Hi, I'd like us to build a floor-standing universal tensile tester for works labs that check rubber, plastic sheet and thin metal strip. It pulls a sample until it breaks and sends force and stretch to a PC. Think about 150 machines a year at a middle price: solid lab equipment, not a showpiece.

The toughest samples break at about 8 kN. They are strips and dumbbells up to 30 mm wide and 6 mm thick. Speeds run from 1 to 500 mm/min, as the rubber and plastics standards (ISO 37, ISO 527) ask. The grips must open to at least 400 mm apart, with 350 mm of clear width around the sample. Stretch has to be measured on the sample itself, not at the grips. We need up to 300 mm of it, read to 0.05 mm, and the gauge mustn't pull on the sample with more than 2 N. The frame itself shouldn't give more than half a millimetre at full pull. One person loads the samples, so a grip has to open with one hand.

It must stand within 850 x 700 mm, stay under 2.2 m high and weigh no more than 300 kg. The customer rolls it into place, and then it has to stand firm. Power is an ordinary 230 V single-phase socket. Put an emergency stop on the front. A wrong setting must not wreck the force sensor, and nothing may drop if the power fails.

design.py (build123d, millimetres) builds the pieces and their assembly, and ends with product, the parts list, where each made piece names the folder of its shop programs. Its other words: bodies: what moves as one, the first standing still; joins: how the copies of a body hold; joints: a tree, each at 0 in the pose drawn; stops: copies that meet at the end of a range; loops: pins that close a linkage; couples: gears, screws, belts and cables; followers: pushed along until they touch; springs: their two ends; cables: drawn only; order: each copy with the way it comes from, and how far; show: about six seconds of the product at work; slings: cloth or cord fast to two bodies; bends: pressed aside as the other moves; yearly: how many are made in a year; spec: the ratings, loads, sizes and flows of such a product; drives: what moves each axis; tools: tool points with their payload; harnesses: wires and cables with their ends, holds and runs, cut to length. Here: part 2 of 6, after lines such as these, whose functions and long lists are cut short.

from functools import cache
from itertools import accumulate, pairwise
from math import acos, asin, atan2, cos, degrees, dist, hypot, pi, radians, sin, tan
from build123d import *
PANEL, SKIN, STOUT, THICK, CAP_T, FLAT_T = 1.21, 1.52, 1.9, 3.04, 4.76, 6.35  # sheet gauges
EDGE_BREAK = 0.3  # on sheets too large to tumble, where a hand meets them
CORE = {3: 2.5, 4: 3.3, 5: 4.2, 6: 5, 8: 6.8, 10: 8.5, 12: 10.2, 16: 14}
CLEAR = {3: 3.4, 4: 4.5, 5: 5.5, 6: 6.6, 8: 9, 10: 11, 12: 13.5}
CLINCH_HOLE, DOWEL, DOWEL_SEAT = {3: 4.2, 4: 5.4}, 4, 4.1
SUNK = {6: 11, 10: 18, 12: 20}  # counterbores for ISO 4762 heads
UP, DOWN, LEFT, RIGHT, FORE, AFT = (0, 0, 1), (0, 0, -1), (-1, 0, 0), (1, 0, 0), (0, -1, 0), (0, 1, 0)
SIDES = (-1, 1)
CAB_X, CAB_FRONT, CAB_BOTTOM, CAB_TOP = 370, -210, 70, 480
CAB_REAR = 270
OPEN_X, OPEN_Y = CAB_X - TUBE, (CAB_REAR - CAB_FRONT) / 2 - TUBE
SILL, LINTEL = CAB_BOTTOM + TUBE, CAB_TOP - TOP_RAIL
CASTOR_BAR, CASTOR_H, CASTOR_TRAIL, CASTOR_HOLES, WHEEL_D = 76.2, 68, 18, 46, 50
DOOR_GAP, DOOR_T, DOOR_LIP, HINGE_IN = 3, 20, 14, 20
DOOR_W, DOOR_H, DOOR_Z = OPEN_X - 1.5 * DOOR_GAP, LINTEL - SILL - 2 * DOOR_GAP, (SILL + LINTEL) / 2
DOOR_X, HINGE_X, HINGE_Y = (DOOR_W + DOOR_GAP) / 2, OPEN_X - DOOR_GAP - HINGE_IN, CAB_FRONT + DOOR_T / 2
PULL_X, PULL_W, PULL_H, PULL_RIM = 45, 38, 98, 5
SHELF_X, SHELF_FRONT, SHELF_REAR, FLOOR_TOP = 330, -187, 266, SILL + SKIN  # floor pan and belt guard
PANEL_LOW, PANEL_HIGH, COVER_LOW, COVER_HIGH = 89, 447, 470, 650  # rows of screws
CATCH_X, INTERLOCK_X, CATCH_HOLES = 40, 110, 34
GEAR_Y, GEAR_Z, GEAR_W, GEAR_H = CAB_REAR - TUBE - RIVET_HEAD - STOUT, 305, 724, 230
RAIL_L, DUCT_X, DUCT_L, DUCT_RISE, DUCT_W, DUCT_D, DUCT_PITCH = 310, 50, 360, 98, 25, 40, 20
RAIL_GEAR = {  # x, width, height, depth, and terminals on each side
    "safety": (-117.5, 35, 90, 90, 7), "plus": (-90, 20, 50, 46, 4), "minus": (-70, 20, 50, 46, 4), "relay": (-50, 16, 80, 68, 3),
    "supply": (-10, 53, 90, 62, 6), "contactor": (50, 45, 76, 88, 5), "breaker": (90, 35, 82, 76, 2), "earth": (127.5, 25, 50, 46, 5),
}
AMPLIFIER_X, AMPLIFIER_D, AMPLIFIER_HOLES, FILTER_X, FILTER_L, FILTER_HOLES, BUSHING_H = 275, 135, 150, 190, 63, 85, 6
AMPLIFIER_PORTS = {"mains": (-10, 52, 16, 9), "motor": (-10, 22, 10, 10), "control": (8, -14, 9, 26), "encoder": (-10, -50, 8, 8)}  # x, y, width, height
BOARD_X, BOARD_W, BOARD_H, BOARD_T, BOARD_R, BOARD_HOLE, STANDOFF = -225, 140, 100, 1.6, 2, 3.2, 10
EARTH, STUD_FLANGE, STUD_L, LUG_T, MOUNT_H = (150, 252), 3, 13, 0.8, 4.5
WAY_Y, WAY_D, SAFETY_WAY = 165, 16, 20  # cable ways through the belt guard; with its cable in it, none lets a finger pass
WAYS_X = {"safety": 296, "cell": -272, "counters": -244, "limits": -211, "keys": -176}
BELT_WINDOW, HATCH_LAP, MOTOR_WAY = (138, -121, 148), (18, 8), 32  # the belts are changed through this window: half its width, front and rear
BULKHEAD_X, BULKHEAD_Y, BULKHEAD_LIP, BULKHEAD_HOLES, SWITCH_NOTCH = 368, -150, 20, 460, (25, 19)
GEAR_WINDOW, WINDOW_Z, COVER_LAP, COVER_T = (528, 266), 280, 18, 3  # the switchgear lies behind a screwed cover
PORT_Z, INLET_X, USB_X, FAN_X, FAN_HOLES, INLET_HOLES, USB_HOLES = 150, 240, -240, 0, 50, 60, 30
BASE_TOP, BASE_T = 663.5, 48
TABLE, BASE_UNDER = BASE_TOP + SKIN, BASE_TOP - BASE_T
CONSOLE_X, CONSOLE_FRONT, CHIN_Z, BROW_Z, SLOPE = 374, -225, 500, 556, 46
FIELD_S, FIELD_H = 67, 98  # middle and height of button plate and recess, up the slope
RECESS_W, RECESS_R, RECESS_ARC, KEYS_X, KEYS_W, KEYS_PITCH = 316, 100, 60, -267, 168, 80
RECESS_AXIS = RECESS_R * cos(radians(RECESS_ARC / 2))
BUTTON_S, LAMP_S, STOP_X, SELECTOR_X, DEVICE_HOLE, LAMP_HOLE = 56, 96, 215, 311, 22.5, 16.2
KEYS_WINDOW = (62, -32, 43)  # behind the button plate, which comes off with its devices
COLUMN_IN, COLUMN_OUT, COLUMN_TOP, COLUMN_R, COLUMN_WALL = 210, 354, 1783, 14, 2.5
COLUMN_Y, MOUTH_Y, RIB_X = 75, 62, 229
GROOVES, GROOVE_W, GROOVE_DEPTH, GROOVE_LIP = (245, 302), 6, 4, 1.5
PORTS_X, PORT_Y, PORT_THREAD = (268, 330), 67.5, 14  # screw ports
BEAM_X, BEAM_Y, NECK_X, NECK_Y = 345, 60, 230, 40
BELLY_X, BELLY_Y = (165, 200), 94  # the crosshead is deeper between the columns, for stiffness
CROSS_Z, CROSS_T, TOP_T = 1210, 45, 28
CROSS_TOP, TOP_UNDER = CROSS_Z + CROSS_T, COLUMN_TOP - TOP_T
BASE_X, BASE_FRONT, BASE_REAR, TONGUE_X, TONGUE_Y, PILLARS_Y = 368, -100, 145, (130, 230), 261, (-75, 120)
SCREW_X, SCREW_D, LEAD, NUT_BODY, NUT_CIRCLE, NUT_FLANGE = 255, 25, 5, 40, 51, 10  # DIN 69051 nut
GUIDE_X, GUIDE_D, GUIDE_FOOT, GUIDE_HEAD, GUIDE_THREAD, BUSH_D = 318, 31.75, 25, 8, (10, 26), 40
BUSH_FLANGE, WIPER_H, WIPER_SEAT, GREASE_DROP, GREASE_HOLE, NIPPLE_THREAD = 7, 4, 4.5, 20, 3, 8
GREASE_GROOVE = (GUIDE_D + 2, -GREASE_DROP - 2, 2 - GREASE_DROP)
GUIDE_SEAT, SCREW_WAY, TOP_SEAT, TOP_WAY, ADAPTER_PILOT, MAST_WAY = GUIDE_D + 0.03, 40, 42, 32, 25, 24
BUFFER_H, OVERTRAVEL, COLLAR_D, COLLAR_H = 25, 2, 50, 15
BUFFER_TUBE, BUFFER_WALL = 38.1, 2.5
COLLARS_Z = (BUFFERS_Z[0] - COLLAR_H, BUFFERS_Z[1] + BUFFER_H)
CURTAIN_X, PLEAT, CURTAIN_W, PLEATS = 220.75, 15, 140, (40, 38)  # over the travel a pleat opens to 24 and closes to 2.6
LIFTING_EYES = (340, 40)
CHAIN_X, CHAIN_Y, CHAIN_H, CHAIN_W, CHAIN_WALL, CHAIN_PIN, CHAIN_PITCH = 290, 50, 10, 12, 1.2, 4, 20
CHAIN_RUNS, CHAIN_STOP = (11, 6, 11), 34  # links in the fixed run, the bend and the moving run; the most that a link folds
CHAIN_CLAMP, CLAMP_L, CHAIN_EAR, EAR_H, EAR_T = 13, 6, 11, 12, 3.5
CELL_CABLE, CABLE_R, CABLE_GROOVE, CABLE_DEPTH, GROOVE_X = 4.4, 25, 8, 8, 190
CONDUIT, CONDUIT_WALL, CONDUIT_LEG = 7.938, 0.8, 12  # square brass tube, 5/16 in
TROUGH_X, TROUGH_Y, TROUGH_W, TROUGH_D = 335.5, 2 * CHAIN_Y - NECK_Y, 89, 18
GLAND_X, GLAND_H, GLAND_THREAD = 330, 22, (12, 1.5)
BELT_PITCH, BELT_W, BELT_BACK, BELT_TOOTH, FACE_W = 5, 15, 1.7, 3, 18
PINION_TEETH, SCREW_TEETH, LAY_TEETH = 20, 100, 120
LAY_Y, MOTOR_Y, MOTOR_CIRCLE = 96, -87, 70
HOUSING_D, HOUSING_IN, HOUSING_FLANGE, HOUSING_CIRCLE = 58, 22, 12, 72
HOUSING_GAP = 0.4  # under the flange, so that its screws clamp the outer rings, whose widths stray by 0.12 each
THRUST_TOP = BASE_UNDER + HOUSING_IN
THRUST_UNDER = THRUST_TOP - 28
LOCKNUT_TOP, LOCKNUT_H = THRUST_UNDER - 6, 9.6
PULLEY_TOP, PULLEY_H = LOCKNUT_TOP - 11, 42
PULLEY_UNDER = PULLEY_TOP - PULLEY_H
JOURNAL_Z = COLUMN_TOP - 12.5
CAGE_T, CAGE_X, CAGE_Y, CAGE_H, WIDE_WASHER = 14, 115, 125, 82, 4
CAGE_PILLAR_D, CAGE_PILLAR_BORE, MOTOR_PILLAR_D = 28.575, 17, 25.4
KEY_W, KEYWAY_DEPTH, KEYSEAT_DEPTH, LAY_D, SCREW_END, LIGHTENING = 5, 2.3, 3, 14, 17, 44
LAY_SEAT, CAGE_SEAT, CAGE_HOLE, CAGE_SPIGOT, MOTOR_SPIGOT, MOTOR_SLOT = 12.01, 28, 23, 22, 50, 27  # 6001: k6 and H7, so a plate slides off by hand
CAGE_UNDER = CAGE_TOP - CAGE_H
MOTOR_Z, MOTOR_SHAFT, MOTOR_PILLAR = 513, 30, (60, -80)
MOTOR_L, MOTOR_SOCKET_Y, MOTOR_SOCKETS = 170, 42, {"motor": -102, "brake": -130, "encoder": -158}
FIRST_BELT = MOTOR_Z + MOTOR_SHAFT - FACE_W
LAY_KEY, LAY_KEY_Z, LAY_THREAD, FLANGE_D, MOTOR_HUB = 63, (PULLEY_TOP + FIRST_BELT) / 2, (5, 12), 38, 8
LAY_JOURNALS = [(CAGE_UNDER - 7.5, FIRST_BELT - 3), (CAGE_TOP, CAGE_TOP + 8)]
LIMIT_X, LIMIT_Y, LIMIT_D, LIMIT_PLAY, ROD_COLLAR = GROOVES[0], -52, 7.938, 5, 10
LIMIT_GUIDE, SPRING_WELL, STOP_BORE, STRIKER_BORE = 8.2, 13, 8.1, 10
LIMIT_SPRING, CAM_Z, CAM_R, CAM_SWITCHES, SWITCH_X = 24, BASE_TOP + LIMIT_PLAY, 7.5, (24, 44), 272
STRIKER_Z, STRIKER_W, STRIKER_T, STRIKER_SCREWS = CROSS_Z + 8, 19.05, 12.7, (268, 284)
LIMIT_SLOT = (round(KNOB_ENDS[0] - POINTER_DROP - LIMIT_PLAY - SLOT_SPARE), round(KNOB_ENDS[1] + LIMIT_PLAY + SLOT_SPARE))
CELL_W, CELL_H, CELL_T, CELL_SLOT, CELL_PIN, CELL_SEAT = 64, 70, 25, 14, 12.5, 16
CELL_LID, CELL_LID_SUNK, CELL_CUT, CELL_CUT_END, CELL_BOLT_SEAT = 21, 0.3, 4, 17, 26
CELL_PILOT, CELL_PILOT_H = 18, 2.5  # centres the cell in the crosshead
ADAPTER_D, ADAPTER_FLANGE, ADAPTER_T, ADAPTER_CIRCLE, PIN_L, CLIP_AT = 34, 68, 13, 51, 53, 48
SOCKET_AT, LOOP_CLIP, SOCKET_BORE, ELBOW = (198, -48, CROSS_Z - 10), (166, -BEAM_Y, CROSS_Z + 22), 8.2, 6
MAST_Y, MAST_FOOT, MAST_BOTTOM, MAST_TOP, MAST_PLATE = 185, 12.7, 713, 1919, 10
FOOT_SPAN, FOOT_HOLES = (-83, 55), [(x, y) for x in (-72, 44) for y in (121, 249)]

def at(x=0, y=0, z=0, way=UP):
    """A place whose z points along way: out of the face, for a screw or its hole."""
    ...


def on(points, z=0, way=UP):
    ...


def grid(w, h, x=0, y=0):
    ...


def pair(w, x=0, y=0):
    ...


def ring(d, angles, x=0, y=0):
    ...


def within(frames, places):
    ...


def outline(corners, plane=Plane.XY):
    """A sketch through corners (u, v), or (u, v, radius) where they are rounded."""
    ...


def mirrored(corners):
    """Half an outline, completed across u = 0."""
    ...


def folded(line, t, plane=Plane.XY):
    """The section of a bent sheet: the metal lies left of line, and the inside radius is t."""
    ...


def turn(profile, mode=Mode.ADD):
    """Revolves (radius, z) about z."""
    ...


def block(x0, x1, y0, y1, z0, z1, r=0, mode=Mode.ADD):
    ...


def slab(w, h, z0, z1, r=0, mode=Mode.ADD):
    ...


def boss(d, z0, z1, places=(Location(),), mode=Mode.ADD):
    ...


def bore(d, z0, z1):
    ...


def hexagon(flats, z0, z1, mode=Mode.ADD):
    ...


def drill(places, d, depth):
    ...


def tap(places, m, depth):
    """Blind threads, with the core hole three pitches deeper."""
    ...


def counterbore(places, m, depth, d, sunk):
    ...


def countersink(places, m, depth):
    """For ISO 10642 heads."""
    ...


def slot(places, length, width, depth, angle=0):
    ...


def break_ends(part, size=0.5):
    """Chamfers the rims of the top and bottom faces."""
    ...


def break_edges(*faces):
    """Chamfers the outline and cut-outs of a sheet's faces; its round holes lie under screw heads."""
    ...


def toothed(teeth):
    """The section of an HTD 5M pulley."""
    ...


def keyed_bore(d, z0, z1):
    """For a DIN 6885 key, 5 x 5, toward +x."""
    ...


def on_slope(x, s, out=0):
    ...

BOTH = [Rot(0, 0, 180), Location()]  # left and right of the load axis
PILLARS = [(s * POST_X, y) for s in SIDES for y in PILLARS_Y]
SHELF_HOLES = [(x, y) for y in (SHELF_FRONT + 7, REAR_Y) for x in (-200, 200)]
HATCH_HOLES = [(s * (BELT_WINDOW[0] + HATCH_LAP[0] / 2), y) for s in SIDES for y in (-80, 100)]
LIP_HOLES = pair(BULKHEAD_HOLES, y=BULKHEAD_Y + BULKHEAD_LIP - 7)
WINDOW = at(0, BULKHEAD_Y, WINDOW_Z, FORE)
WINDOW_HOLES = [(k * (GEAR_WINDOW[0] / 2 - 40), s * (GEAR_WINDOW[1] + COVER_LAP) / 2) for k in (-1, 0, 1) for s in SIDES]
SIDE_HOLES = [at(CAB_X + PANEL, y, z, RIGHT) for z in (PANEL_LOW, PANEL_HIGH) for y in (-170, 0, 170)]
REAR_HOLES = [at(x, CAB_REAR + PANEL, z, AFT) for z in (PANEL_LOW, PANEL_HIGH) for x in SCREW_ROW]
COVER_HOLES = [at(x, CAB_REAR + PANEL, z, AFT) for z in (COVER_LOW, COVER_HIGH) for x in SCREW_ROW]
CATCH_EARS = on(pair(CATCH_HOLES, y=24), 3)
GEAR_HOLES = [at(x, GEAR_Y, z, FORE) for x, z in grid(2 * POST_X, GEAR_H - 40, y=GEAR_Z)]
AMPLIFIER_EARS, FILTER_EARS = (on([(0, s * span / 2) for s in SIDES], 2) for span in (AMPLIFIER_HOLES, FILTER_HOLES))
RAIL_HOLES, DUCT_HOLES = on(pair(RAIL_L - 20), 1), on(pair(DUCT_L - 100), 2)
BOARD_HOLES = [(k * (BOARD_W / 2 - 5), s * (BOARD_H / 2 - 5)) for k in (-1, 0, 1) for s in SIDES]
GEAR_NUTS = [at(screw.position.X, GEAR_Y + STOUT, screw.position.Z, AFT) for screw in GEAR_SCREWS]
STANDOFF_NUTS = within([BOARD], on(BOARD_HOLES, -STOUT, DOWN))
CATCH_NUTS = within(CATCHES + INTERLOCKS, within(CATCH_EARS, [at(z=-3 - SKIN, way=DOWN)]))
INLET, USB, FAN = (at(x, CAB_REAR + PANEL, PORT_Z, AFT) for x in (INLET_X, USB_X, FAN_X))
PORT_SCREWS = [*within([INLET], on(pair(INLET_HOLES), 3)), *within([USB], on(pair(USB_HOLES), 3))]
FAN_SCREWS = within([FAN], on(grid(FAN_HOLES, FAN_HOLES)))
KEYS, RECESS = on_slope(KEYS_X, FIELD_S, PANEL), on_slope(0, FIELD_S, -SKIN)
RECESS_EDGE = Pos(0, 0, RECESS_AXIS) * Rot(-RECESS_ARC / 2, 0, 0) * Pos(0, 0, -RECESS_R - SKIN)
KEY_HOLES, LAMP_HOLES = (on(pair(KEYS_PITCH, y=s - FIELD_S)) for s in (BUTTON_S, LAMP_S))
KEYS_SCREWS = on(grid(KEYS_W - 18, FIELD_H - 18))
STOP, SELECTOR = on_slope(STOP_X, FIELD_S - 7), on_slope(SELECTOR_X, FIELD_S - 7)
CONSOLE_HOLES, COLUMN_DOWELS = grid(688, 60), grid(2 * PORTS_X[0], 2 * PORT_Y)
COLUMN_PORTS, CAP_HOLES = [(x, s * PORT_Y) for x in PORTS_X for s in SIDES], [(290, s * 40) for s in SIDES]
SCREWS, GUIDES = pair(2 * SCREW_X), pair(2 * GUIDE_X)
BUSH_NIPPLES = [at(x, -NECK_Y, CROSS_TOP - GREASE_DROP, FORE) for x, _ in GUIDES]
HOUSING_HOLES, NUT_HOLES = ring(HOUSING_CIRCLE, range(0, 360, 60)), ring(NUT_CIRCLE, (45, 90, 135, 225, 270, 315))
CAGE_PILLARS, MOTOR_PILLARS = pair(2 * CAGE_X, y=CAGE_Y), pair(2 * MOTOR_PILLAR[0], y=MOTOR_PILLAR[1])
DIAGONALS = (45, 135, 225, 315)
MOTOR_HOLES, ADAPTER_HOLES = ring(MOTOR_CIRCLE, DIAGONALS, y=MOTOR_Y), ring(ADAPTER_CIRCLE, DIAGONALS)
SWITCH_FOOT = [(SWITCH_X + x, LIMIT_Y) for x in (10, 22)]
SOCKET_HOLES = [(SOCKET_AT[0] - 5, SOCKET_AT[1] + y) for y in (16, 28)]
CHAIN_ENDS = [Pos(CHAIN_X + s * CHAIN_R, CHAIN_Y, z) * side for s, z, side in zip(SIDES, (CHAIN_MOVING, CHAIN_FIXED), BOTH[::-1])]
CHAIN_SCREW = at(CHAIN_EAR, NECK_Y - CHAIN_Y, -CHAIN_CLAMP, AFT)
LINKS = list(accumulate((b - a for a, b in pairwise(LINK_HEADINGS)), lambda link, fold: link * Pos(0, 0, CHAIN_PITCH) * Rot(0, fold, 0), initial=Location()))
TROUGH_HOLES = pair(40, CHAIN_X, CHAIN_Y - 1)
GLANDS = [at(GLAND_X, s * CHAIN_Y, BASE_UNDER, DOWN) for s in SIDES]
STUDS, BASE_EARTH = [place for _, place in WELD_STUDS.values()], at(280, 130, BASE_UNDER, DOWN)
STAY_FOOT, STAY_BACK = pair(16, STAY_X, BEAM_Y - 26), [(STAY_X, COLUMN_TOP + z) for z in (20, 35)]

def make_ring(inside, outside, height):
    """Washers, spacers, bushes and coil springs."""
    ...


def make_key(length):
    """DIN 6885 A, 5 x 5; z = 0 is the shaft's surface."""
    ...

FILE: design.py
def make_castor_fork():
    axle = WHEEL_D / 2 - CASTOR_H
    with BuildPart() as part:
        extrude(outline([(-16, -12), (CASTOR_TRAIL - 6, axle - 8, 6), (CASTOR_TRAIL + 11, axle - 8, 6), (16, -12)], Plane.XZ), 15, both=True)
        slab(80, 25, -CASTOR_H, 0, mode=Mode.SUBTRACT)
        boss(46, -12.9, -7.05)
        bore(10.1, -13, -7)
        boss(8, -17, 17, [at(CASTOR_TRAIL, 0, axle, FORE)])
    return part.part


def make_castor_wheel():
    with BuildPart() as part:
        turn([(4.05, -12.3), (9, -12.3), (9, -11), (WHEEL_D / 2, -11, 4), (WHEEL_D / 2, 11, 4), (9, 11), (9, 12.3), (4.05, 12.3)])
    return part.part


def make_floor_pan():
    with BuildPart() as part:
        block(-SHELF_X, SHELF_X, SHELF_FRONT, SHELF_REAR, SILL, FLOOR_TOP, 3)
        drill(on(SHELF_HOLES, FLOOR_TOP), CLEAR[4], SKIN)
        drill(CATCH_NUTS, CLINCH_HOLE[3], SKIN)
        drill(on(LIP_HOLES, FLOOR_TOP), CLINCH_HOLE[4], SKIN)
    return part.part


def make_belt_guard():
    x, front, rear = BELT_WINDOW
    with BuildPart() as part:
        block(-SHELF_X, SHELF_X, SHELF_FRONT, SHELF_REAR, -PANEL, 0, 3)
        block(-x, x, front, rear, -PANEL, 0, 8, Mode.SUBTRACT)
        for way, across in WAYS_X.items():
            drill([at(across, WAY_Y)], SAFETY_WAY if way == "safety" else WAY_D, PANEL)
        drill(on(SHELF_HOLES), CLEAR[4], PANEL)
        drill(on(HATCH_HOLES + LIP_HOLES), CLINCH_HOLE[4], PANEL)
    return part.part


def make_guard_flap():
    """Shuts the guard's window; it carries no wire, and drops over the unplugged motor."""
    (x, front, rear), (side, end) = BELT_WINDOW, HATCH_LAP
    way = [(MOTOR_WAY, -MOTOR_WAY, 8), (MOTOR_WAY, MOTOR_WAY, 8), (12, MOTOR_WAY, 2), (12, MOTOR_SOCKET_Y + 1, 2)]
    with BuildPart() as part:
        block(-x - side, x + side, front - end, rear + end, -PANEL, 0, 4)
        extrude(Pos(0, MOTOR_Y) * outline(mirrored(way)), -PANEL, mode=Mode.SUBTRACT)
        drill(on(HATCH_HOLES), CLEAR[4], PANEL)
    return part.part


def make_bulkhead():
    """Stands between floor pan and belt guard, and walls the mains gear off from the doors."""
    lip, top, (width, height) = BULKHEAD_Y + BULKHEAD_LIP, LINTEL - PANEL, SWITCH_NOTCH
    with BuildPart() as part:
        extrude(folded([(lip, top), (BULKHEAD_Y, top), (BULKHEAD_Y, FLOOR_TOP), (lip, FLOOR_TOP)], PANEL, Plane.YZ), BULKHEAD_X, both=True)
        with BuildSketch(Plane(WINDOW)):
            RectangleRounded(*GEAR_WINDOW, 8)
        extrude(amount=-PANEL, mode=Mode.SUBTRACT)
        for x, _ in pair(2 * INTERLOCK_X):
            block(x - width / 2, x + width / 2, BULKHEAD_Y, lip, FLOOR_TOP, FLOOR_TOP + height, mode=Mode.SUBTRACT)
        drill(within([WINDOW], on(WINDOW_HOLES)), CLINCH_HOLE[4], PANEL)
        drill(on(LIP_HOLES, top) + on(LIP_HOLES, FLOOR_TOP, DOWN), CLEAR[4], PANEL)
    return part.part


def make_switchgear_cover():
    with BuildPart() as part:
        slab(*(side + 2 * COVER_LAP for side in GEAR_WINDOW), 0, COVER_T, 6)
        drill(on(WINDOW_HOLES, COVER_T), CLEAR[5], COVER_T)
    return part.part


def make_side_panel():
    with BuildPart() as part:
        with BuildSketch(Plane(at(CAB_X, 0, (CAB_BOTTOM + CAB_TOP) / 2, RIGHT))):
            RectangleRounded(CAB_REAR - CAB_FRONT - 16, CAB_TOP - CAB_BOTTOM - 10, 3)
        extrude(amount=PANEL)
        drill(SIDE_HOLES, CLEAR[4], PANEL)
        slot([at(CAB_X + PANEL, y, z, RIGHT) for y in (-90, 0, 90) for z in range(330, 401, 14)], 70, 5, PANEL)
        break_edges(part.faces().sort_by(Axis.X)[-1])
    return part.part


def rear_sheet(x, z0, z1):
    return outline([(s * x, z, 3) for s, z in ((-1, z0), (1, z0), (1, z1), (-1, z1))], Plane.XZ.offset(-CAB_REAR - PANEL))


def make_rear_panel():
    with BuildPart() as part:
        extrude(rear_sheet(CAB_X - 6, CAB_BOTTOM + 5, PANEL_HIGH + 11), PANEL)
        for s in SIDES:  # clear of the toes
            block(s * (OPEN_X - 4), s * CAB_X, CAB_REAR, CAB_REAR + PANEL, CAB_BOTTOM, SILL + 5, mode=Mode.SUBTRACT)
        drill(REAR_HOLES + FAN_SCREWS, CLEAR[4], PANEL)
        drill(PORT_SCREWS, CLEAR[3], 3 + PANEL)
        with Locations(INLET):
            Box(48, 28, 10, mode=Mode.SUBTRACT)
        with Locations(USB):
            Box(19, 17, 10, mode=Mode.SUBTRACT)
        for y, length in ((-21, 30), (-14, 44), (-7, 52), (0, 54), (7, 52), (14, 44), (21, 30)):
            slot([FAN * Pos(0, y)], length, 4, PANEL)
        break_edges(part.faces().sort_by(Axis.Y)[-1])
    return part.part


def make_door():
    """The face is z = 0; the pivots are at +x."""
    x, y = DOOR_W / 2, DOOR_H / 2
    with BuildPart() as part:
        extrude(folded([(x, -DOOR_T), (x, 0), (-x, 0), (-x, -DOOR_T)], PANEL, Plane.XZ), y - 2 * PANEL, both=True)
        extrude(folded(mirrored([(y - DOOR_LIP, -DOOR_T), (y, -DOOR_T), (y, 0)]), PANEL, Plane.YZ), x - 2 * PANEL, both=True)
        with Locations((PULL_X - DOOR_X, 0)):
            Box(PULL_W - 2 * PULL_RIM + 0.4, PULL_H - 2 * PULL_RIM + 0.4, 10, mode=Mode.SUBTRACT)
        drill([at(x - HINGE_IN, s * y, -DOOR_T / 2, way) for s, way in zip(SIDES, (FORE, AFT))], 6.2, PANEL)
    return part.part


def make_pull_bezel():
    with BuildPart() as part:
        slab(PULL_W, PULL_H, 0, 3, 3)
        chamfer(part.edges().group_by(Axis.Z)[-1], 1.5)
        slab(PULL_W - 14, PULL_H - 16, 0, 3, 1, Mode.SUBTRACT)
    return part.part


def make_pull_pocket():
    w, h = PULL_W - 2 * PULL_RIM, PULL_H - 2 * PULL_RIM
    with BuildPart() as part:
        slab(w, h, -16, 0, 1)
        extrude(outline(mirrored([(w / 2, -7), (w / 2 + 0.7, -PANEL - 0.05)]), Plane.XZ), 10, both=True)  # barbs
        slab(w - 3, h - 3, -14.5, 0, mode=Mode.SUBTRACT)
    return part.part


def make_door_catch():
    with BuildPart() as part:
        block(-22, 22, 4, 30, 0, 3, 2)
        block(-13, 13, 0, 22, 3, 15, 1)
        drill(CATCH_EARS, CLEAR[3], 3)
    return part.part


def make_door_switch():
    with BuildPart() as part:
        block(-22, 22, 16, 32, 0, 3, 2)
        block(-12, 12, 4, 44, 0, 18, 1)
        boss(7, 0, 5, [at(0, 0, 10, AFT)])
        drill(CATCH_EARS, CLEAR[3], 3)
    return part.part


# ---------------------------------------------------------------- electrics
def make_mounting_plate():
    with BuildPart() as part:
        with BuildSketch(Plane(at(0, GEAR_Y + STOUT, GEAR_Z, FORE))):
            RectangleRounded(GEAR_W, GEAR_H, 4)
        extrude(amount=STOUT)
        drill(GEAR_HOLES, CLEAR[5], STOUT)
        drill(GEAR_NUTS, CLINCH_HOLE[4], STOUT)
        drill(STANDOFF_NUTS, CLINCH_HOLE[3], STOUT)
        drill([at(EARTH[0], GEAR_Y, EARTH[1], FORE)], 5, STOUT)
    return part.part


def make_din_rail():
    """EN 60715, 35 x 7.5."""
    with BuildPart() as part:
        extrude(outline(mirrored([(13.5, 0), (13.5, 6.5), (17.5, 6.5), (17.5, 7.5), (12.5, 7.5), (12.5, 1)]), Plane.YZ), RAIL_L / 2, both=True)
        drill(RAIL_HOLES, CLEAR[4], 1)
    return part.part


def terminals(device, side):
    """Where the wires enter a device on the rail, from below (-1) or from above (1)."""
    _, width, height, depth, poles = RAIL_GEAR[device]
    return [at((k + 0.5) * width / poles - width / 2, side * height / 2, depth / 2, (0, side, 0)) for k in range(poles)]


def make_rail_device(device):
    """Switchgear that clips on the 35 mm rail, with a row of terminal screws on each shoulder."""
    _, width, height, depth, _ = RAIL_GEAR[device]
    shoulder, entries = 0.7 * depth, terminals(device, -1) + terminals(device, 1)
    with BuildPart() as part:
        section = [(17.55, 7.5), (17.55, 6.45), (16.9, 6.45), (17.6, 3), (height / 2, 3), (height / 2, shoulder), (height / 4, shoulder), (height / 4, depth)]
        extrude(outline(mirrored(section), Plane.YZ), width / 2, both=True)
        drill(on([(entry.position.X, 0.75 * entry.position.Y) for entry in entries], shoulder), 4, 4)
        drill(entries, 3, 8)
    return part.part


def make_amplifier():
    with BuildPart() as part:
        slab(55, AMPLIFIER_HOLES + 12, 0, 2, 2)
        slab(55, AMPLIFIER_HOLES - 12, 2, AMPLIFIER_D, 2)
        with Locations(*[(23, 0, z) for z in range(15, 110, 10)]):
            Box(10, AMPLIFIER_HOLES, 6, mode=Mode.SUBTRACT)  # cooling fins
        for x, y, w, h in AMPLIFIER_PORTS.values():
            block(x - w / 2 - 1, x + w / 2 + 1, y - h / 2 - 1, y + h / 2 + 1, AMPLIFIER_D, AMPLIFIER_D + 2, 1)
        drill(AMPLIFIER_EARS, CLEAR[4], 2)
    return part.part


def make_line_filter():
    with BuildPart() as part:
        slab(24, FILTER_HOLES + 10, 0, 2, 4)
        slab(50, FILTER_L, 0, 30, 3)
        drill(FILTER_EARS, CLEAR[4], 2)
    return part.part


def make_filter_bushing():
    """Carries three 6.3 tabs."""
    with BuildPart() as part:
        slab(36, 12, 0, BUSHING_H, 2)
    return part.part


def make_duct():
    y = DUCT_W / 2
    wall = [(y, 0), (y, DUCT_D - 5), (y - 1.5, DUCT_D - 5), (y - 1.5, DUCT_D - 3), (y - 1, DUCT_D - 2.5), (y - 1, DUCT_D - 1), (y - 2.5, DUCT_D - 1), (y - 2.5, DUCT_D - 6), (y - 1.5, DUCT_D - 7), (y - 1.5, 2)]
    with BuildPart() as part:
        extrude(outline(mirrored(wall), Plane.YZ), DUCT_L / 2, both=True)
        with Locations((0, 0, DUCT_D)), GridLocations(DUCT_PITCH, 0, DUCT_L // DUCT_PITCH - 1, 1):
            Box(9, DUCT_W, 1.5 * DUCT_D, mode=Mode.SUBTRACT)
        drill(DUCT_HOLES, CLEAR[4], 2)
    return part.part


def make_duct_cover():
    y = DUCT_W / 2
    with BuildPart() as part:
        extrude(outline(mirrored([(y, 0), (y, -4.8), (y - 0.7, -4.8), (y - 1.45, -3.05), (y - 0.95, -2.55), (y - 0.95, -1)]), Plane.YZ), DUCT_L / 2, both=True)
    return part.part


def make_tie_mount():
    with BuildPart() as part:
        slab(19, 19, 0, 1.8, 2)
        slab(9, 6, 1.8, MOUNT_H)
        slab(4.5, 6, 1.8, MOUNT_H - 1, mode=Mode.SUBTRACT)
    return part.part


def make_weld_stud():
    """Its collar is masked from the coat, and takes the lug."""
    with BuildPart() as part:
        turn([(0, 0), (5, 0), (5, STUD_FLANGE), (2.5, STUD_FLANGE), (2.5, STUD_L - 0.5), (2, STUD_L), (0, STUD_L)])
    return part.part


def make_way_grommet(inside, hole):
    r = hole / 2
    with BuildPart() as part:
        turn([(inside / 2, 3, 2), (r + 3, 3, 2), (r + 3, 0), (r, 0), (r, -PANEL), (r + 1.5, -PANEL), (r - 0.5, -PANEL - 3), (inside / 2, -PANEL - 3, 2)])
    return part.part


def make_standoff(m, flats, length):
    with BuildPart() as part:
        hexagon(flats, 0, length)
        boss(m, -m - 2, 0)
        bore(m, length - m - 4, length)
    return part.part


def make_measurement_board():
    with BuildPart() as part:
        slab(BOARD_W, BOARD_H, 0, BOARD_T, BOARD_R)
        drill(on(BOARD_HOLES, BOARD_T), BOARD_HOLE, BOARD_T)
    return part.part


def make_panel_socket(holes, w, h, depth, mouth):
    """A flanged socket; its body, w x h, passes the panel."""
    with BuildPart() as part:
        slab(holes + 10, h + 6, 0, 3, 3)
        slab(w, h, -depth, 0, 1)
        block(mouth[0], mouth[1], -mouth[2] / 2, mouth[2] / 2, -depth / 2, 3, 1, Mode.SUBTRACT)
        drill(on(pair(holes), 3), CLEAR[3], 3)
    return part.part


def make_fan():
    with BuildPart() as part:
        slab(60, 60, -15, 0, 4)
        bore(56, -13, 0)
        drill(on(ring(40, range(0, 360, 60))), 15, 15)
        boss(24, -13, -2)
        drill(on(grid(FAN_HOLES, FAN_HOLES)), CLEAR[4], 15)
    return part.part


# ---------------------------------------------------------------- console
CONSOLE_LINE = [
    (CAB_REAR, TABLE),
    (CONSOLE_FRONT + (TABLE - BROW_Z) / tan(radians(SLOPE)), TABLE),
    (CONSOLE_FRONT, BROW_Z),
    (CONSOLE_FRONT, CHIN_Z),
    (CAB_FRONT, CAB_TOP),
]


def make_console(deburred=True):
    with BuildPart() as part:
        extrude(folded([(CAB_REAR, TABLE - 25), *CONSOLE_LINE, (CAB_FRONT + 18, CAB_TOP)], SKIN, Plane.YZ), CONSOLE_X - SKIN, both=True)
        with Locations(on_slope(0, FIELD_S)):
            Box(RECESS_W, FIELD_H, 10, mode=Mode.SUBTRACT)
        drill([STOP, SELECTOR], DEVICE_HOLE, 5)  # IEC 60947-5-1, 22 mm devices
        extrude(outline(mirrored([(KEYS_WINDOW[0], y, 4) for y in KEYS_WINDOW[1:]]), Plane(KEYS)), -5, mode=Mode.SUBTRACT)
        drill(within([KEYS], KEYS_SCREWS), CLINCH_HOLE[3], 5)
        for s in SIDES:  # windows under the columns
            block(s * (RIB_X + 1), s * (COLUMN_OUT - 16), -MOUTH_Y - 1, MOUTH_Y + 1, BASE_TOP, TABLE, 4, Mode.SUBTRACT)
        drill([at(z=TABLE)], ADAPTER_FLANGE + 2, SKIN)
        drill([at(0, MAST_Y, TABLE)], 30, SKIN)
        drill(on(CONSOLE_HOLES + COLUMN_DOWELS, TABLE), CLEAR[4], SKIN)
        drill(on(FOOT_HOLES, TABLE), CLEAR[8], SKIN)
        drill(COVER_HOLES[3:], CLINCH_HOLE[4], PANEL + SKIN)
        if deburred:
            slope = part.faces().filter_by(Plane(RECESS)).sort_by(Axis(RECESS))[-1]
            chamfer(slope.inner_wires().sort_by_distance(RECESS.position)[0].edges(), EDGE_BREAK)
    return part.part


def make_console_cheek(deburred=True):
    with BuildPart() as part:
        extrude(outline([*((*p, 2 * SKIN) for p in CONSOLE_LINE), (CAB_REAR, CAB_TOP)]), SKIN)
        if deburred:
            break_ends(part, EDGE_BREAK)
    return part.part


def make_recess_tray():
    """A rolled scoop; its edges lie at z = 0, behind the console's skin."""
    with BuildPart() as part:
        with BuildSketch(Plane(RECESS_EDGE * at(way=FORE))):
            Rectangle(RECESS_W, SKIN, align=(Align.CENTER, Align.MIN))
        revolve(axis=Axis((0, 0, RECESS_AXIS), RIGHT), revolution_arc=RECESS_ARC)
    return part.part


def make_recess_cheek():
    with BuildPart() as part:
        with BuildSketch():
            with Locations((0, RECESS_AXIS)):
                Circle(RECESS_R + 3 * SKIN)
            Rectangle(FIELD_H + 8, RECESS_R, align=(Align.CENTER, Align.MAX), mode=Mode.INTERSECT)
        extrude(amount=SKIN)
    return part.part


def make_rear_cover():
    with BuildPart() as part:
        extrude(rear_sheet(CONSOLE_X, COVER_LOW - 10, COVER_HIGH + 11), PANEL)
        drill(COVER_HOLES, CLEAR[4], PANEL)
        break_edges(part.faces().sort_by(Axis.Y)[-1])
    return part.part


def make_button_plate():
    with BuildPart() as part:
        slab(KEYS_W, FIELD_H, -PANEL, 0, 1.5)
        drill(KEY_HOLES, DEVICE_HOLE, PANEL)
        drill(LAMP_HOLES, LAMP_HOLE, PANEL)
        drill(KEYS_SCREWS, CLEAR[3], PANEL)
    return part.part


@cache
def make_device_body(bezel, travel):
    """The fixed part of a 22 mm panel device; its plunger is captive."""
    with BuildPart() as part:
        turn([(0, -36), (10, -36), (10, -16), (11, -16), (11, 0), (bezel / 2, 0), (bezel / 2, 2.5), (bezel / 2 - 2, 5), (10.1, 5), (10.1, 2 - travel),
              (5.05, 2 - travel), (5.05, -8), (7.2, -8), (7.2, -11 - travel), (0, -11 - travel)])
    return part.part


PLUNGER = [(0, -11), (7, -11), (7, -8), (5, -8), (5, 2.5), (10, 2.5)]


def make_button_cap():
    with BuildPart() as part:
        turn([*PLUNGER, (10, 7, 1.5), (0, 7)])
    return part.part


def make_stop_mushroom():
    with BuildPart() as part:
        turn([*PLUNGER, (10, 10), (16.5, 10), (16.5, 18, 4), (7, 20, 10), (0, 20)])
    return part.part


def make_selector_knob():
    with BuildPart() as part:
        turn([*PLUNGER, (10, 5.3), (17, 5.3), (16, 10, 1.5), (0, 10)])
        extrude(outline([(-16, 9), (16, 9), (19, 21, 2), (-15, 21, 3)], Plane.XZ), 4, both=True)
    return part.part


def make_lamp():
    with BuildPart() as part:
        turn([(0, -28), (7, -28), (7, -12), (8, -12), (8, 0), (9.5, 0), (9, 2), (6, 2), (6, 5, 2.5), (0, 5)])
    return part.part


# ---------------------------------------------------------------- load frame
def make_base_plate():
    with BuildPart() as part:
        edge = [(BASE_X, BASE_FRONT, 8), (BASE_X, BASE_REAR, 8), (TONGUE_X[1], BASE_REAR, 20), (TONGUE_X[0], TONGUE_Y, 20)]
        extrude(outline(mirrored(edge), Plane.XY.offset(BASE_UNDER)), BASE_T)
        counterbore(on(PILLARS, BASE_TOP), 12, BASE_T, SUNK[12], 13)
        drill(on(SCREWS, BASE_TOP), SCREW_WAY, BASE_T)
        drill(on(SCREWS, BASE_UNDER, DOWN), HOUSING_D, HOUSING_IN)
        tap(within(on(SCREWS), on(HOUSING_HOLES, BASE_UNDER, DOWN)), 6, 16)
        counterbore(on(GUIDES, BASE_TOP), 10, BASE_T, GUIDE_SEAT, GUIDE_FOOT)
        tap(on(CAGE_PILLARS + MOTOR_PILLARS, BASE_UNDER, DOWN), 10, 22)
        drill([at(z=BASE_TOP)], ADAPTER_PILOT, 6)
        tap(on(ADAPTER_HOLES, BASE_TOP), 6, 16)
        tap(on(FOOT_HOLES, BASE_TOP), 8, 16)
        tap([BASE_EARTH], 5, 12)
        tap(on(CONSOLE_HOLES + SWITCH_FOOT + TROUGH_HOLES, BASE_TOP), 4, 9)
        tap(on(pair(LIFTING_EYES[0], y=LIFTING_EYES[1]), BASE_TOP), 12, 22)
        drill(on(COLUMN_DOWELS, BASE_TOP), DOWEL_SEAT, 10)
        drill(on([(0, MAST_Y)], BASE_TOP), MAST_WAY, BASE_T)  # cable ways
        drill(GLANDS, GLAND_THREAD[0] - GLAND_THREAD[1], BASE_T)
        drill(GLANDS, GLAND_THREAD[0], 12)
        drill([at(LIMIT_X, LIMIT_Y, BASE_TOP)], LIMIT_GUIDE, BASE_T)
        drill([at(LIMIT_X, LIMIT_Y, BASE_TOP), at(LIMIT_X, LIMIT_Y, BASE_UNDER, DOWN)], SPRING_WELL, LIMIT_SPRING - LIMIT_PLAY)
    return part.part


def make_crosshead():
    """It is lifted by an M12 eye bolt through the hole of the cell's bolt."""
    with BuildPart() as part:
        end = [(NECK_X, -BEAM_Y), (NECK_X, -NECK_Y, 8), (BEAM_X, -NECK_Y, 8), (BEAM_X, NECK_Y, 8), (NECK_X, NECK_Y, 8), (NECK_X, BEAM_Y)]
        belly = [(BELLY_X[1], BEAM_Y, 20), (BELLY_X[0], BELLY_Y, 20)]
        extrude(outline(mirrored(end + belly), Plane.XY.offset(CROSS_Z)), CROSS_T)
        drill(on(SCREWS, CROSS_TOP), NUT_BODY, CROSS_T)  # DIN 69051 nuts, size 25
        tap(within(on(SCREWS), on(NUT_HOLES, CROSS_Z, DOWN)), 6, 18)
        drill(on(GUIDES, CROSS_TOP), BUSH_D, CROSS_T)
        drill(BUSH_NIPPLES, 6, NIPPLE_THREAD)
        drill(BUSH_NIPPLES, CORE[6], NECK_Y)
        counterbore([at(z=CROSS_TOP)], 12, CROSS_T, CELL_BOLT_SEAT, CELL_SEAT)
        drill([at(z=CROSS_Z, way=DOWN)], CELL_PILOT, CELL_PILOT_H + 0.5)
        drill([at(CELL_PIN, 0, CROSS_Z, DOWN)], DOWEL_SEAT, 7)
        tap([at(x, -NECK_Y, STRIKER_Z, FORE) for x in STRIKER_SCREWS], 4, 7)
        tap([at(*LOOP_CLIP, FORE), *on(SOCKET_HOLES, CROSS_Z, DOWN)], 4, 9)
        tap([CHAIN_ENDS[0] * CHAIN_SCREW], 4, 8)
        with BuildSketch(Plane.XY.offset(CROSS_Z)):  # cable groove over the curtain
            with BuildLine():
                FilletPolyline((GROOVE_X, -CONDUIT_LEG), (GROOVE_X, CHAIN_Y), (NECK_X + 5, CHAIN_Y), radius=CABLE_R)
                offset(amount=CABLE_GROOVE / 2)
            make_face()
        extrude(amount=CABLE_DEPTH, mode=Mode.SUBTRACT)
    return part.part


def make_top_plate():
    with BuildPart() as part:
        slab(2 * BEAM_X, 2 * BEAM_Y, TOP_UNDER, COLUMN_TOP, 8)
        drill(on(SCREWS, COLUMN_TOP), TOP_SEAT, 13)  # 6004, free to float
        drill(on(SCREWS, TOP_UNDER, DOWN), TOP_WAY, TOP_T)
        drill(on(GUIDES, TOP_UNDER, DOWN), GUIDE_SEAT, GUIDE_HEAD)
        counterbore(on(GUIDES, COLUMN_TOP), 10, TOP_T, SUNK[10], 11)
        tap(within(BOTH, on(CAP_HOLES, COLUMN_TOP)), 5, 14)
        drill([at(LIMIT_X, LIMIT_Y, COLUMN_TOP)], LIMIT_GUIDE, TOP_T)
        tap(on(STAY_FOOT, COLUMN_TOP), 6, 13)
        tap(on(TROUGH_HOLES, TOP_UNDER, DOWN), 4, 9)
    return part.part


def make_guide_rod():
    z0, z1 = BASE_TOP - GUIDE_FOOT, TOP_UNDER + GUIDE_HEAD
    with BuildPart() as part:
        boss(GUIDE_D, z0, z1)
        break_ends(part, 1)
        tap([at(z=z1), at(z=z0, way=DOWN)], *GUIDE_THREAD)
    return part.part


def make_guide_bush():
    """One wiper sits in its flange, the other under its foot; the grease hole faces the crosshead's nipple."""
    r, seat, foot, floor = GUIDE_D / 2 + 0.03, BUSH_D / 2 - 0.025, WIPER_SEAT - CROSS_T, BUSH_FLANGE - WIPER_SEAT
    with BuildPart() as part:
        turn([(r, foot), (seat - 0.5, foot), (seat, foot + 2), (seat, 0), (23, 0), (23, BUSH_FLANGE), (BUSH_D / 2, BUSH_FLANGE), (BUSH_D / 2, floor), (r + 1, floor), (r, floor - 1)])
        bore(*GREASE_GROOVE)
        drill([at(0, -seat, -GREASE_DROP, FORE)], GREASE_HOLE, seat)
    return part.part


def make_wiper():
    r, case = GUIDE_D / 2, BUSH_D / 2 + 0.04
    with BuildPart() as part:
        turn([(r + 1, 0), (case, 0), (case, WIPER_H - 1), (r + 1.5, WIPER_H - 1), (r + 0.5, WIPER_H), (r, WIPER_H), (r, WIPER_H - 0.5), (r + 1, 1.5)])
    return part.part


def make_buffer_tube():
    """Stands on the base plate round the guide rod, and takes the buffer's load."""
    return make_ring(BUFFER_TUBE - 2 * BUFFER_WALL, BUFFER_TUBE, COLLARS_Z[0] - BASE_TOP)


def make_upper_buffer_tube():
    """Leads the upper buffer's load to the top plate, and keeps the room for the folded curtain."""
    return make_ring(BUFFER_TUBE - 2 * BUFFER_WALL, BUFFER_TUBE, TOP_UNDER - COLLARS_Z[1] - COLLAR_H)


def make_buffer_collar():
    with BuildPart() as part:
        boss(COLLAR_D, 0, COLLAR_H)
        break_ends(part)
        bore(GUIDE_D + 0.05, 0, COLLAR_H)
        drill([at(0, -COLLAR_D / 2, COLLAR_H / 2, FORE)], 8, 12)
    return part.part


def make_ball_screw():
    top, end = JOURNAL_Z + 12, PULLEY_UNDER + 0.5
    with BuildPart() as part:
        turn([(0, end), (8.49, end), (8.49, PULLEY_TOP), (10, PULLEY_TOP), (10, THRUST_TOP), (SCREW_D / 2, THRUST_TOP),
              (SCREW_D / 2, JOURNAL_Z), (10, JOURNAL_Z), (10, top - 1), (9, top), (0, top)])
        slot([at(8.5, 0, PULLEY_TOP - PULLEY_H / 2, RIGHT)], 32, 5, 3, 90)
        drill([at(z=end, way=DOWN)], 6, 16)
    return part.part

NIPPLE = Rot(0, 0, 22.5) * at(0, 31, -NUT_FLANGE / 2, AFT) * Rot(0, 0, 45)  # its head points down toward the column's mouth


def make_ball_nut():
    with BuildPart() as part:
        boss(62, -NUT_FLANGE, 0)
        slab(48, 70, -NUT_FLANGE, 0, mode=Mode.INTERSECT)
        boss(NUT_BODY - 0.03, 0, 41)
        bore(SCREW_D + 0.1, -NUT_FLANGE, 41)
        drill(on(NUT_HOLES), CLEAR[6], NUT_FLANGE)
        drill([NIPPLE], 6, 7)
    return part.part


def make_angled_nipple():
    """DIN 71412 C; its head points to +y."""
    with BuildPart() as part:
        hexagon(9, 0, 12)
        boss(9.6, 0, 12, mode=Mode.INTERSECT)
        boss(6, -5, 0)
        revolve(outline([(0, 0), (3, 0), (3, 7), (2, 9), (3.2, 12, 1.5), (2, 14), (0, 14)], Plane.XY.offset(8)), Axis((0, 0, 8), AFT))
    return part.part


def make_bearing_housing():  # for two 7204
    floor, r = THRUST_UNDER - BASE_UNDER, HOUSING_D / 2 - 0.015
    with BuildPart() as part:
        turn([(20, -HOUSING_FLANGE), (43, -HOUSING_FLANGE), (43, -HOUSING_GAP), (r, -HOUSING_GAP), (r, HOUSING_IN - 1.5), (r - 1, HOUSING_IN - 0.5),
              (24, HOUSING_IN - 0.5), (23.5, HOUSING_IN - 1.5), (23.5, floor), (20, floor)])
        drill(on(HOUSING_HOLES), CLEAR[6], HOUSING_FLANGE)
    return part.part


def make_bearing_spacer():
    return make_ring(20.1, 28, THRUST_UNDER - LOCKNUT_TOP)


def make_locknut():
    with BuildPart() as part:
        turn([(10, 0), (13.5, 0, 1), (13.5, 3), (16, 3), (16, LOCKNUT_H - 0.5), (15.5, LOCKNUT_H), (10, LOCKNUT_H)])
        with PolarLocations(16, 4):
            Box(4, 4, 2 * LOCKNUT_H, mode=Mode.SUBTRACT)
    return part.part


def column_outline(grow=0):
    x0, x1, y = COLUMN_IN - grow, COLUMN_OUT + grow, COLUMN_Y + grow
    return [(x0, -y, 1), (x1, -y, COLUMN_R + grow), (x1, y, COLUMN_R + grow), (x0, y, 1)]


def make_left_column():
    """A C-shaped extrusion, drawn on the right side; the curtains run between its lips and ribs."""
    inner = COLUMN_Y - COLUMN_WALL
    with BuildPart() as part:
        with BuildSketch(Plane.XY.offset(TABLE)):
            add(outline(column_outline()))
            add(outline(column_outline(-COLUMN_WALL)), mode=Mode.SUBTRACT)
            with Locations((RIB_X + COLUMN_WALL / 2, 0)):
                Rectangle(COLUMN_WALL, 2 * inner)
            with Locations((COLUMN_IN, 0)):
                Rectangle(60, 2 * MOUTH_Y, mode=Mode.SUBTRACT)
            with Locations(*[(x, s * (inner - GROOVE_DEPTH / 2)) for x in GROOVES for s in SIDES]):
                Rectangle(GROOVE_W + 2 * COLUMN_WALL, GROOVE_DEPTH)
            with Locations(*[(x, s * COLUMN_Y) for x in GROOVES for s in SIDES]):
                Rectangle(GROOVE_W, 2 * GROOVE_DEPTH, mode=Mode.SUBTRACT)
            with Locations(*[(x, s * (COLUMN_Y - (GROOVE_DEPTH + GROOVE_LIP) / 2)) for x in GROOVES for s in SIDES]):
                Rectangle(GROOVE_W + 1.5, GROOVE_DEPTH - GROOVE_LIP, mode=Mode.SUBTRACT)
            with Locations(*[Pos(x, y) * Rot(0, 0, 0 if y > 0 else 180) for x, y in COLUMN_PORTS]):
                add(outline(mirrored([(4.6, -4.2, 2.5), (4.6, 6)])))
                Circle(CORE[5] / 2, mode=Mode.SUBTRACT)
                Rectangle(2, 5, align=(Align.CENTER, Align.MAX), mode=Mode.SUBTRACT)
        extrude(amount=COLUMN_TOP - TABLE)
        drill(on(COLUMN_PORTS, COLUMN_TOP), 5, PORT_THREAD)
    return part.part


def make_right_column():
    with BuildPart() as part:
        add(make_left_column())
        slot([at(LIMIT_X, -COLUMN_Y, sum(LIMIT_SLOT) / 2, FORE)], LIMIT_SLOT[1] - LIMIT_SLOT[0], 5.6, GROOVE_DEPTH + COLUMN_WALL, 90)
    return part.part


def make_slot_strip(length):
    x = GROOVE_W / 2
    with BuildPart() as part:
        extrude(outline(mirrored([(x, 0), (x, GROOVE_LIP), (x + 0.4, GROOVE_LIP), (x - 0.2, GROOVE_DEPTH), (x - 0.7, GROOVE_DEPTH), (x - 0.7, 0.7)])), length)
    return part.part


def make_column_cap():
    with BuildPart() as part:
        extrude(outline(column_outline(0.5)), CAP_T)
        countersink(on(COLUMN_PORTS + CAP_HOLES, CAP_T), 5, CAP_T)
    return part.part


def make_curtain(length, pleats):
    """Pleated fabric between two end plates."""
    folds = [((k % 2 - 0.5) * (PLEAT - 1), 1 + k * (length - 2) / (2 * pleats)) for k in range(2 * pleats + 1)]
    with BuildPart() as part:
        extrude(outline([(x + 0.5, z) for x, z in folds] + [(x - 0.5, z) for x, z in reversed(folds)], Plane.XZ), CURTAIN_W / 2, both=True)
        slab(PLEAT, CURTAIN_W, 0, 1)
        slab(PLEAT, CURTAIN_W, length - 1, length)
    return part.part


def make_chain_trough():
    """The energy chain glides on its back and leans on its flange."""
    x0, x1, back = TROUGH_X - TROUGH_W, TROUGH_X + SKIN, TROUGH_Y + SKIN
    front, relief = back - TROUGH_D, 3 * SKIN
    with BuildPart() as part:
        extrude(folded([(front, BASE_TOP), (back, BASE_TOP), (back, TOP_UNDER), (front, TOP_UNDER)], SKIN, Plane.YZ.offset(x0)), GLAND_X - 8 - x0)
        extrude(folded([(x1, front), (x1, back), (x0, back)], SKIN, Plane.XY.offset(BASE_TOP + relief)), TOP_UNDER - BASE_TOP - 2 * relief)
        drill(on(TROUGH_HOLES, TOP_UNDER) + on(TROUGH_HOLES, BASE_TOP, DOWN), CLEAR[4], SKIN)
        drill([CHAIN_ENDS[1] * CHAIN_SCREW], CLINCH_HOLE[4], SKIN)
        boss(10, 0, back, [CHAIN_ENDS[0] * CHAIN_SCREW], Mode.SUBTRACT)  # way for the moving end's screw
    return part.part


def make_cable_duct():
    """Lies in the crosshead's groove, and leads the cell's cable over the curtain to the chain."""
    reach = CONDUIT_LEG + CABLE_R
    with BuildPart() as part:
        with BuildLine():
            FilletPolyline((0, 0), (0, reach), (reach, reach), radius=CABLE_R)
        with BuildSketch(Plane.XZ):
            Rectangle(CONDUIT, CONDUIT)
            offset(amount=-CONDUIT_WALL, mode=Mode.SUBTRACT)
        sweep()
    return part.part


def make_duct_bush():
    """Grips the cable, and keeps it off the duct's cut edge."""
    shank, rim = CONDUIT - 2 * CONDUIT_WALL + 0.2, CONDUIT - 0.2
    with BuildPart() as part:
        slab(shank, shank, -6, 0, 0.5)
        slab(rim, rim, 0, 1.5, 1)
        bore(CELL_CABLE + 0.1, -6, 1.5)
    return part.part


def make_chain_link():
    """A fork at z = 0, and a tongue with two pins a pitch further on; the fork's shoulders let it fold toward +x only."""
    r, way, fold = CHAIN_H / 2, CHAIN_W - 4 * CHAIN_WALL, radians(CHAIN_STOP)
    heel, shoulder, tongue = r * tan(fold / 2), CHAIN_PITCH - r, r - 0.2
    with BuildPart() as part:
        extrude(outline([(-r, shoulder), (-r, -r), (heel, -r, r), (r, (r - heel) * tan(fold) - r), (r, shoulder)], Plane.XZ), CHAIN_W / 2, both=True)
        slab(CHAIN_H, CHAIN_W - 2 * CHAIN_WALL, -r, r, mode=Mode.SUBTRACT)
        drill([at(y=CHAIN_W / 2, way=AFT)], CHAIN_PIN, CHAIN_W)
        extrude(outline(mirrored([(tongue, shoulder), (tongue, CHAIN_PITCH + tongue, tongue)]), Plane.XZ), CHAIN_W / 2 - CHAIN_WALL - 0.1, both=True)
        boss(CHAIN_PIN, -CHAIN_W / 2, CHAIN_W / 2, [at(z=CHAIN_PITCH, way=AFT)])
        slab(CHAIN_H - 2 * CHAIN_WALL, way, r, shoulder, mode=Mode.SUBTRACT)
        slab(CHAIN_H, way, shoulder, CHAIN_PITCH + r, mode=Mode.SUBTRACT)
    return part.part


def make_energy_chain():
    """Its links, snapped together, from the fixed end's pin up, over the bend and down to the crosshead."""
    with BuildPart() as part:
        add(copies(make_chain_link(), LINKS))
    return part.part


def make_chain_end(link):
    """Half of a link in that place, with an ear and a clamp for the cable; the chain's first pin is at z = 0."""
    back, low, high = NECK_Y - CHAIN_Y, -CHAIN_CLAMP - CLAMP_L / 2, -CHAIN_CLAMP + CLAMP_L / 2
    with BuildPart() as part:
        add(link * make_chain_link())
        split(bisect_by=Plane.XY.offset(high))
        block(-CHAIN_H / 2, CHAIN_H / 2, back, CHAIN_W / 2, low, high)
        block(0, CHAIN_EAR + EAR_H / 2, back, back + EAR_T, -CHAIN_CLAMP - EAR_H / 2, -CHAIN_CLAMP + EAR_H / 2)
        bore(CELL_CABLE + 0.1, low, high)
        countersink([CHAIN_SCREW * at(z=EAR_T)], 4, EAR_T)
    return part.part


def make_gland():
    with BuildPart() as part:
        turn([(0, -8), (6, -8), (6, 5.5), (8.35, 5.5), (8.35, 16), (6, GLAND_H), (0, GLAND_H)])
        hexagon(15, 0, 3.5)
        bore(CELL_CABLE + 0.2, -8, GLAND_H)
    return part.part


# ---------------------------------------------------------------- drive
def make_screw_pulley():
    with BuildPart() as part:
        extrude(toothed(SCREW_TEETH), FACE_W)
        boss(50, FACE_W, PULLEY_H)
        keyed_bore(SCREW_END, 0, PULLEY_H)
    return part.part


def make_layshaft_pulley():
    height = PULLEY_UNDER - SKIN - FIRST_BELT
    with BuildPart() as part:
        extrude(toothed(LAY_TEETH), FACE_W)
        boss(60, FACE_W, height)
        keyed_bore(LAY_D, 0, height)
        drill(on(ring(112, range(0, 360, 60)), FACE_W), LIGHTENING, FACE_W)
    return part.part


def make_pinion():
    with BuildPart() as part:
        extrude(toothed(PINION_TEETH), FACE_W)
        keyed_bore(LAY_D, 0, FACE_W)
    return part.part


def make_motor_pulley():
    with BuildPart() as part:
        extrude(toothed(PINION_TEETH), FACE_W)
        boss(FLANGE_D, -MOTOR_HUB, 0)
        keyed_bore(LAY_D, -MOTOR_HUB, FACE_W)
        drill([at(-FLANGE_D / 2, 0, -MOTOR_HUB / 2, LEFT)], 4, 14)
    return part.part


def make_pinion_flange():
    with BuildPart() as part:
        boss(FLANGE_D, 0, SKIN)
        bore(14.2, 0, SKIN)
        block(0, 9.5, -2.7, 2.7, 0, SKIN, mode=Mode.SUBTRACT)
    return part.part


def make_pinion_spacer():
    with BuildPart() as part:
        boss(FLANGE_D, 0, PULLEY_H - 2 * FACE_W)
        keyed_bore(LAY_D, 0, PULLEY_H - 2 * FACE_W)
    return part.part


def make_motor_flange():
    return make_ring(CLEAR[5], FLANGE_D, SKIN)


def make_layshaft():
    (end, foot), (head, top) = LAY_JOURNALS
    seat, r, collar = LAY_SEAT / 2, LAY_D / 2 - 0.01, PULLEY_TOP + SKIN
    with BuildPart() as part:
        turn([(0, end), (seat, end), (seat, foot), (r, foot), (r, collar), (8.5, collar), (8.5, head), (seat, head), (seat, top), (0, top)])
        break_ends(part)
        slot([at(LAY_D / 2, 0, LAY_KEY_Z, RIGHT)], LAY_KEY, KEY_W, KEYSEAT_DEPTH, 90)
        tap([at(z=end, way=DOWN)], *LAY_THREAD)
    return part.part


def make_layshaft_spacer():
    return make_ring(14.1, 17, FIRST_BELT - CAGE_UNDER)


def make_cage_plate():
    """Holds a 6001; z = 0 is the inner face."""
    with BuildPart() as part:
        extrude(outline(mirrored([(25, LAY_Y - 26, 20), (CAGE_X + 19, CAGE_Y - 17, 10), (CAGE_X + 19, CAGE_Y + 19, 10)])), -CAGE_T)
        drill([at(0, LAY_Y)], CAGE_SEAT, 8.2)
        drill([at(0, LAY_Y)], CAGE_HOLE, CAGE_T)
        drill(on(CAGE_PILLARS), CAGE_SPIGOT, CAGE_T)
    return part.part


def make_cage_pillar():
    """Its wide bore lets the cage shift on its screws to tension the belts."""
    with BuildPart() as part:
        boss(CAGE_SPIGOT - 0.06, -8, CAGE_H + 8)
        break_ends(part)
        boss(CAGE_PILLAR_D, 0, CAGE_H)
        bore(CAGE_PILLAR_BORE, -8, CAGE_H + 8)
    return part.part


def make_motor_pillar():
    return make_ring(CLEAR[10], MOTOR_PILLAR_D, BASE_UNDER - MOTOR_Z - FLAT_T)


def make_motor_plate():
    with BuildPart() as part:
        block(-80, 80, MOTOR_Y - 40, MOTOR_Y + 40, 0, FLAT_T, 8)
        drill([at(0, MOTOR_Y, FLAT_T)], MOTOR_SPIGOT, FLAT_T)  # servo 60 spigot
        drill(on(MOTOR_HOLES, FLAT_T), 5, FLAT_T)
        slot(on(MOTOR_PILLARS, FLAT_T), MOTOR_SLOT, CLEAR[10], FLAT_T, 90)
    return part.part


def make_motor_case():
    with BuildPart() as part:
        extrude(outline(mirrored([(19, -30), (19, -19), (30, -19), (30, 19), (19, 19), (19, 30)])), -MOTOR_L)
        boss(59, -MOTOR_L, 0)
        slab(60, 60, -7, 0, 4)
        boss(49.98, 0, 3)
        for z in MOTOR_SOCKETS.values():
            block(-10, 10, 30, MOTOR_SOCKET_Y, z - 9, z + 9, 2)
        drill(on(ring(MOTOR_CIRCLE, DIAGONALS)), CLEAR[5], 7)
        bore(14.06, -30, 3)
    return part.part


def make_motor_shaft():
    with BuildPart() as part:
        boss(13.99, -29.9, MOTOR_SHAFT)
        with Locations(at(7, 0, 18, RIGHT)):
            add(make_key(20))
        bore(5, MOTOR_SHAFT - 12, MOTOR_SHAFT)
    return part.part
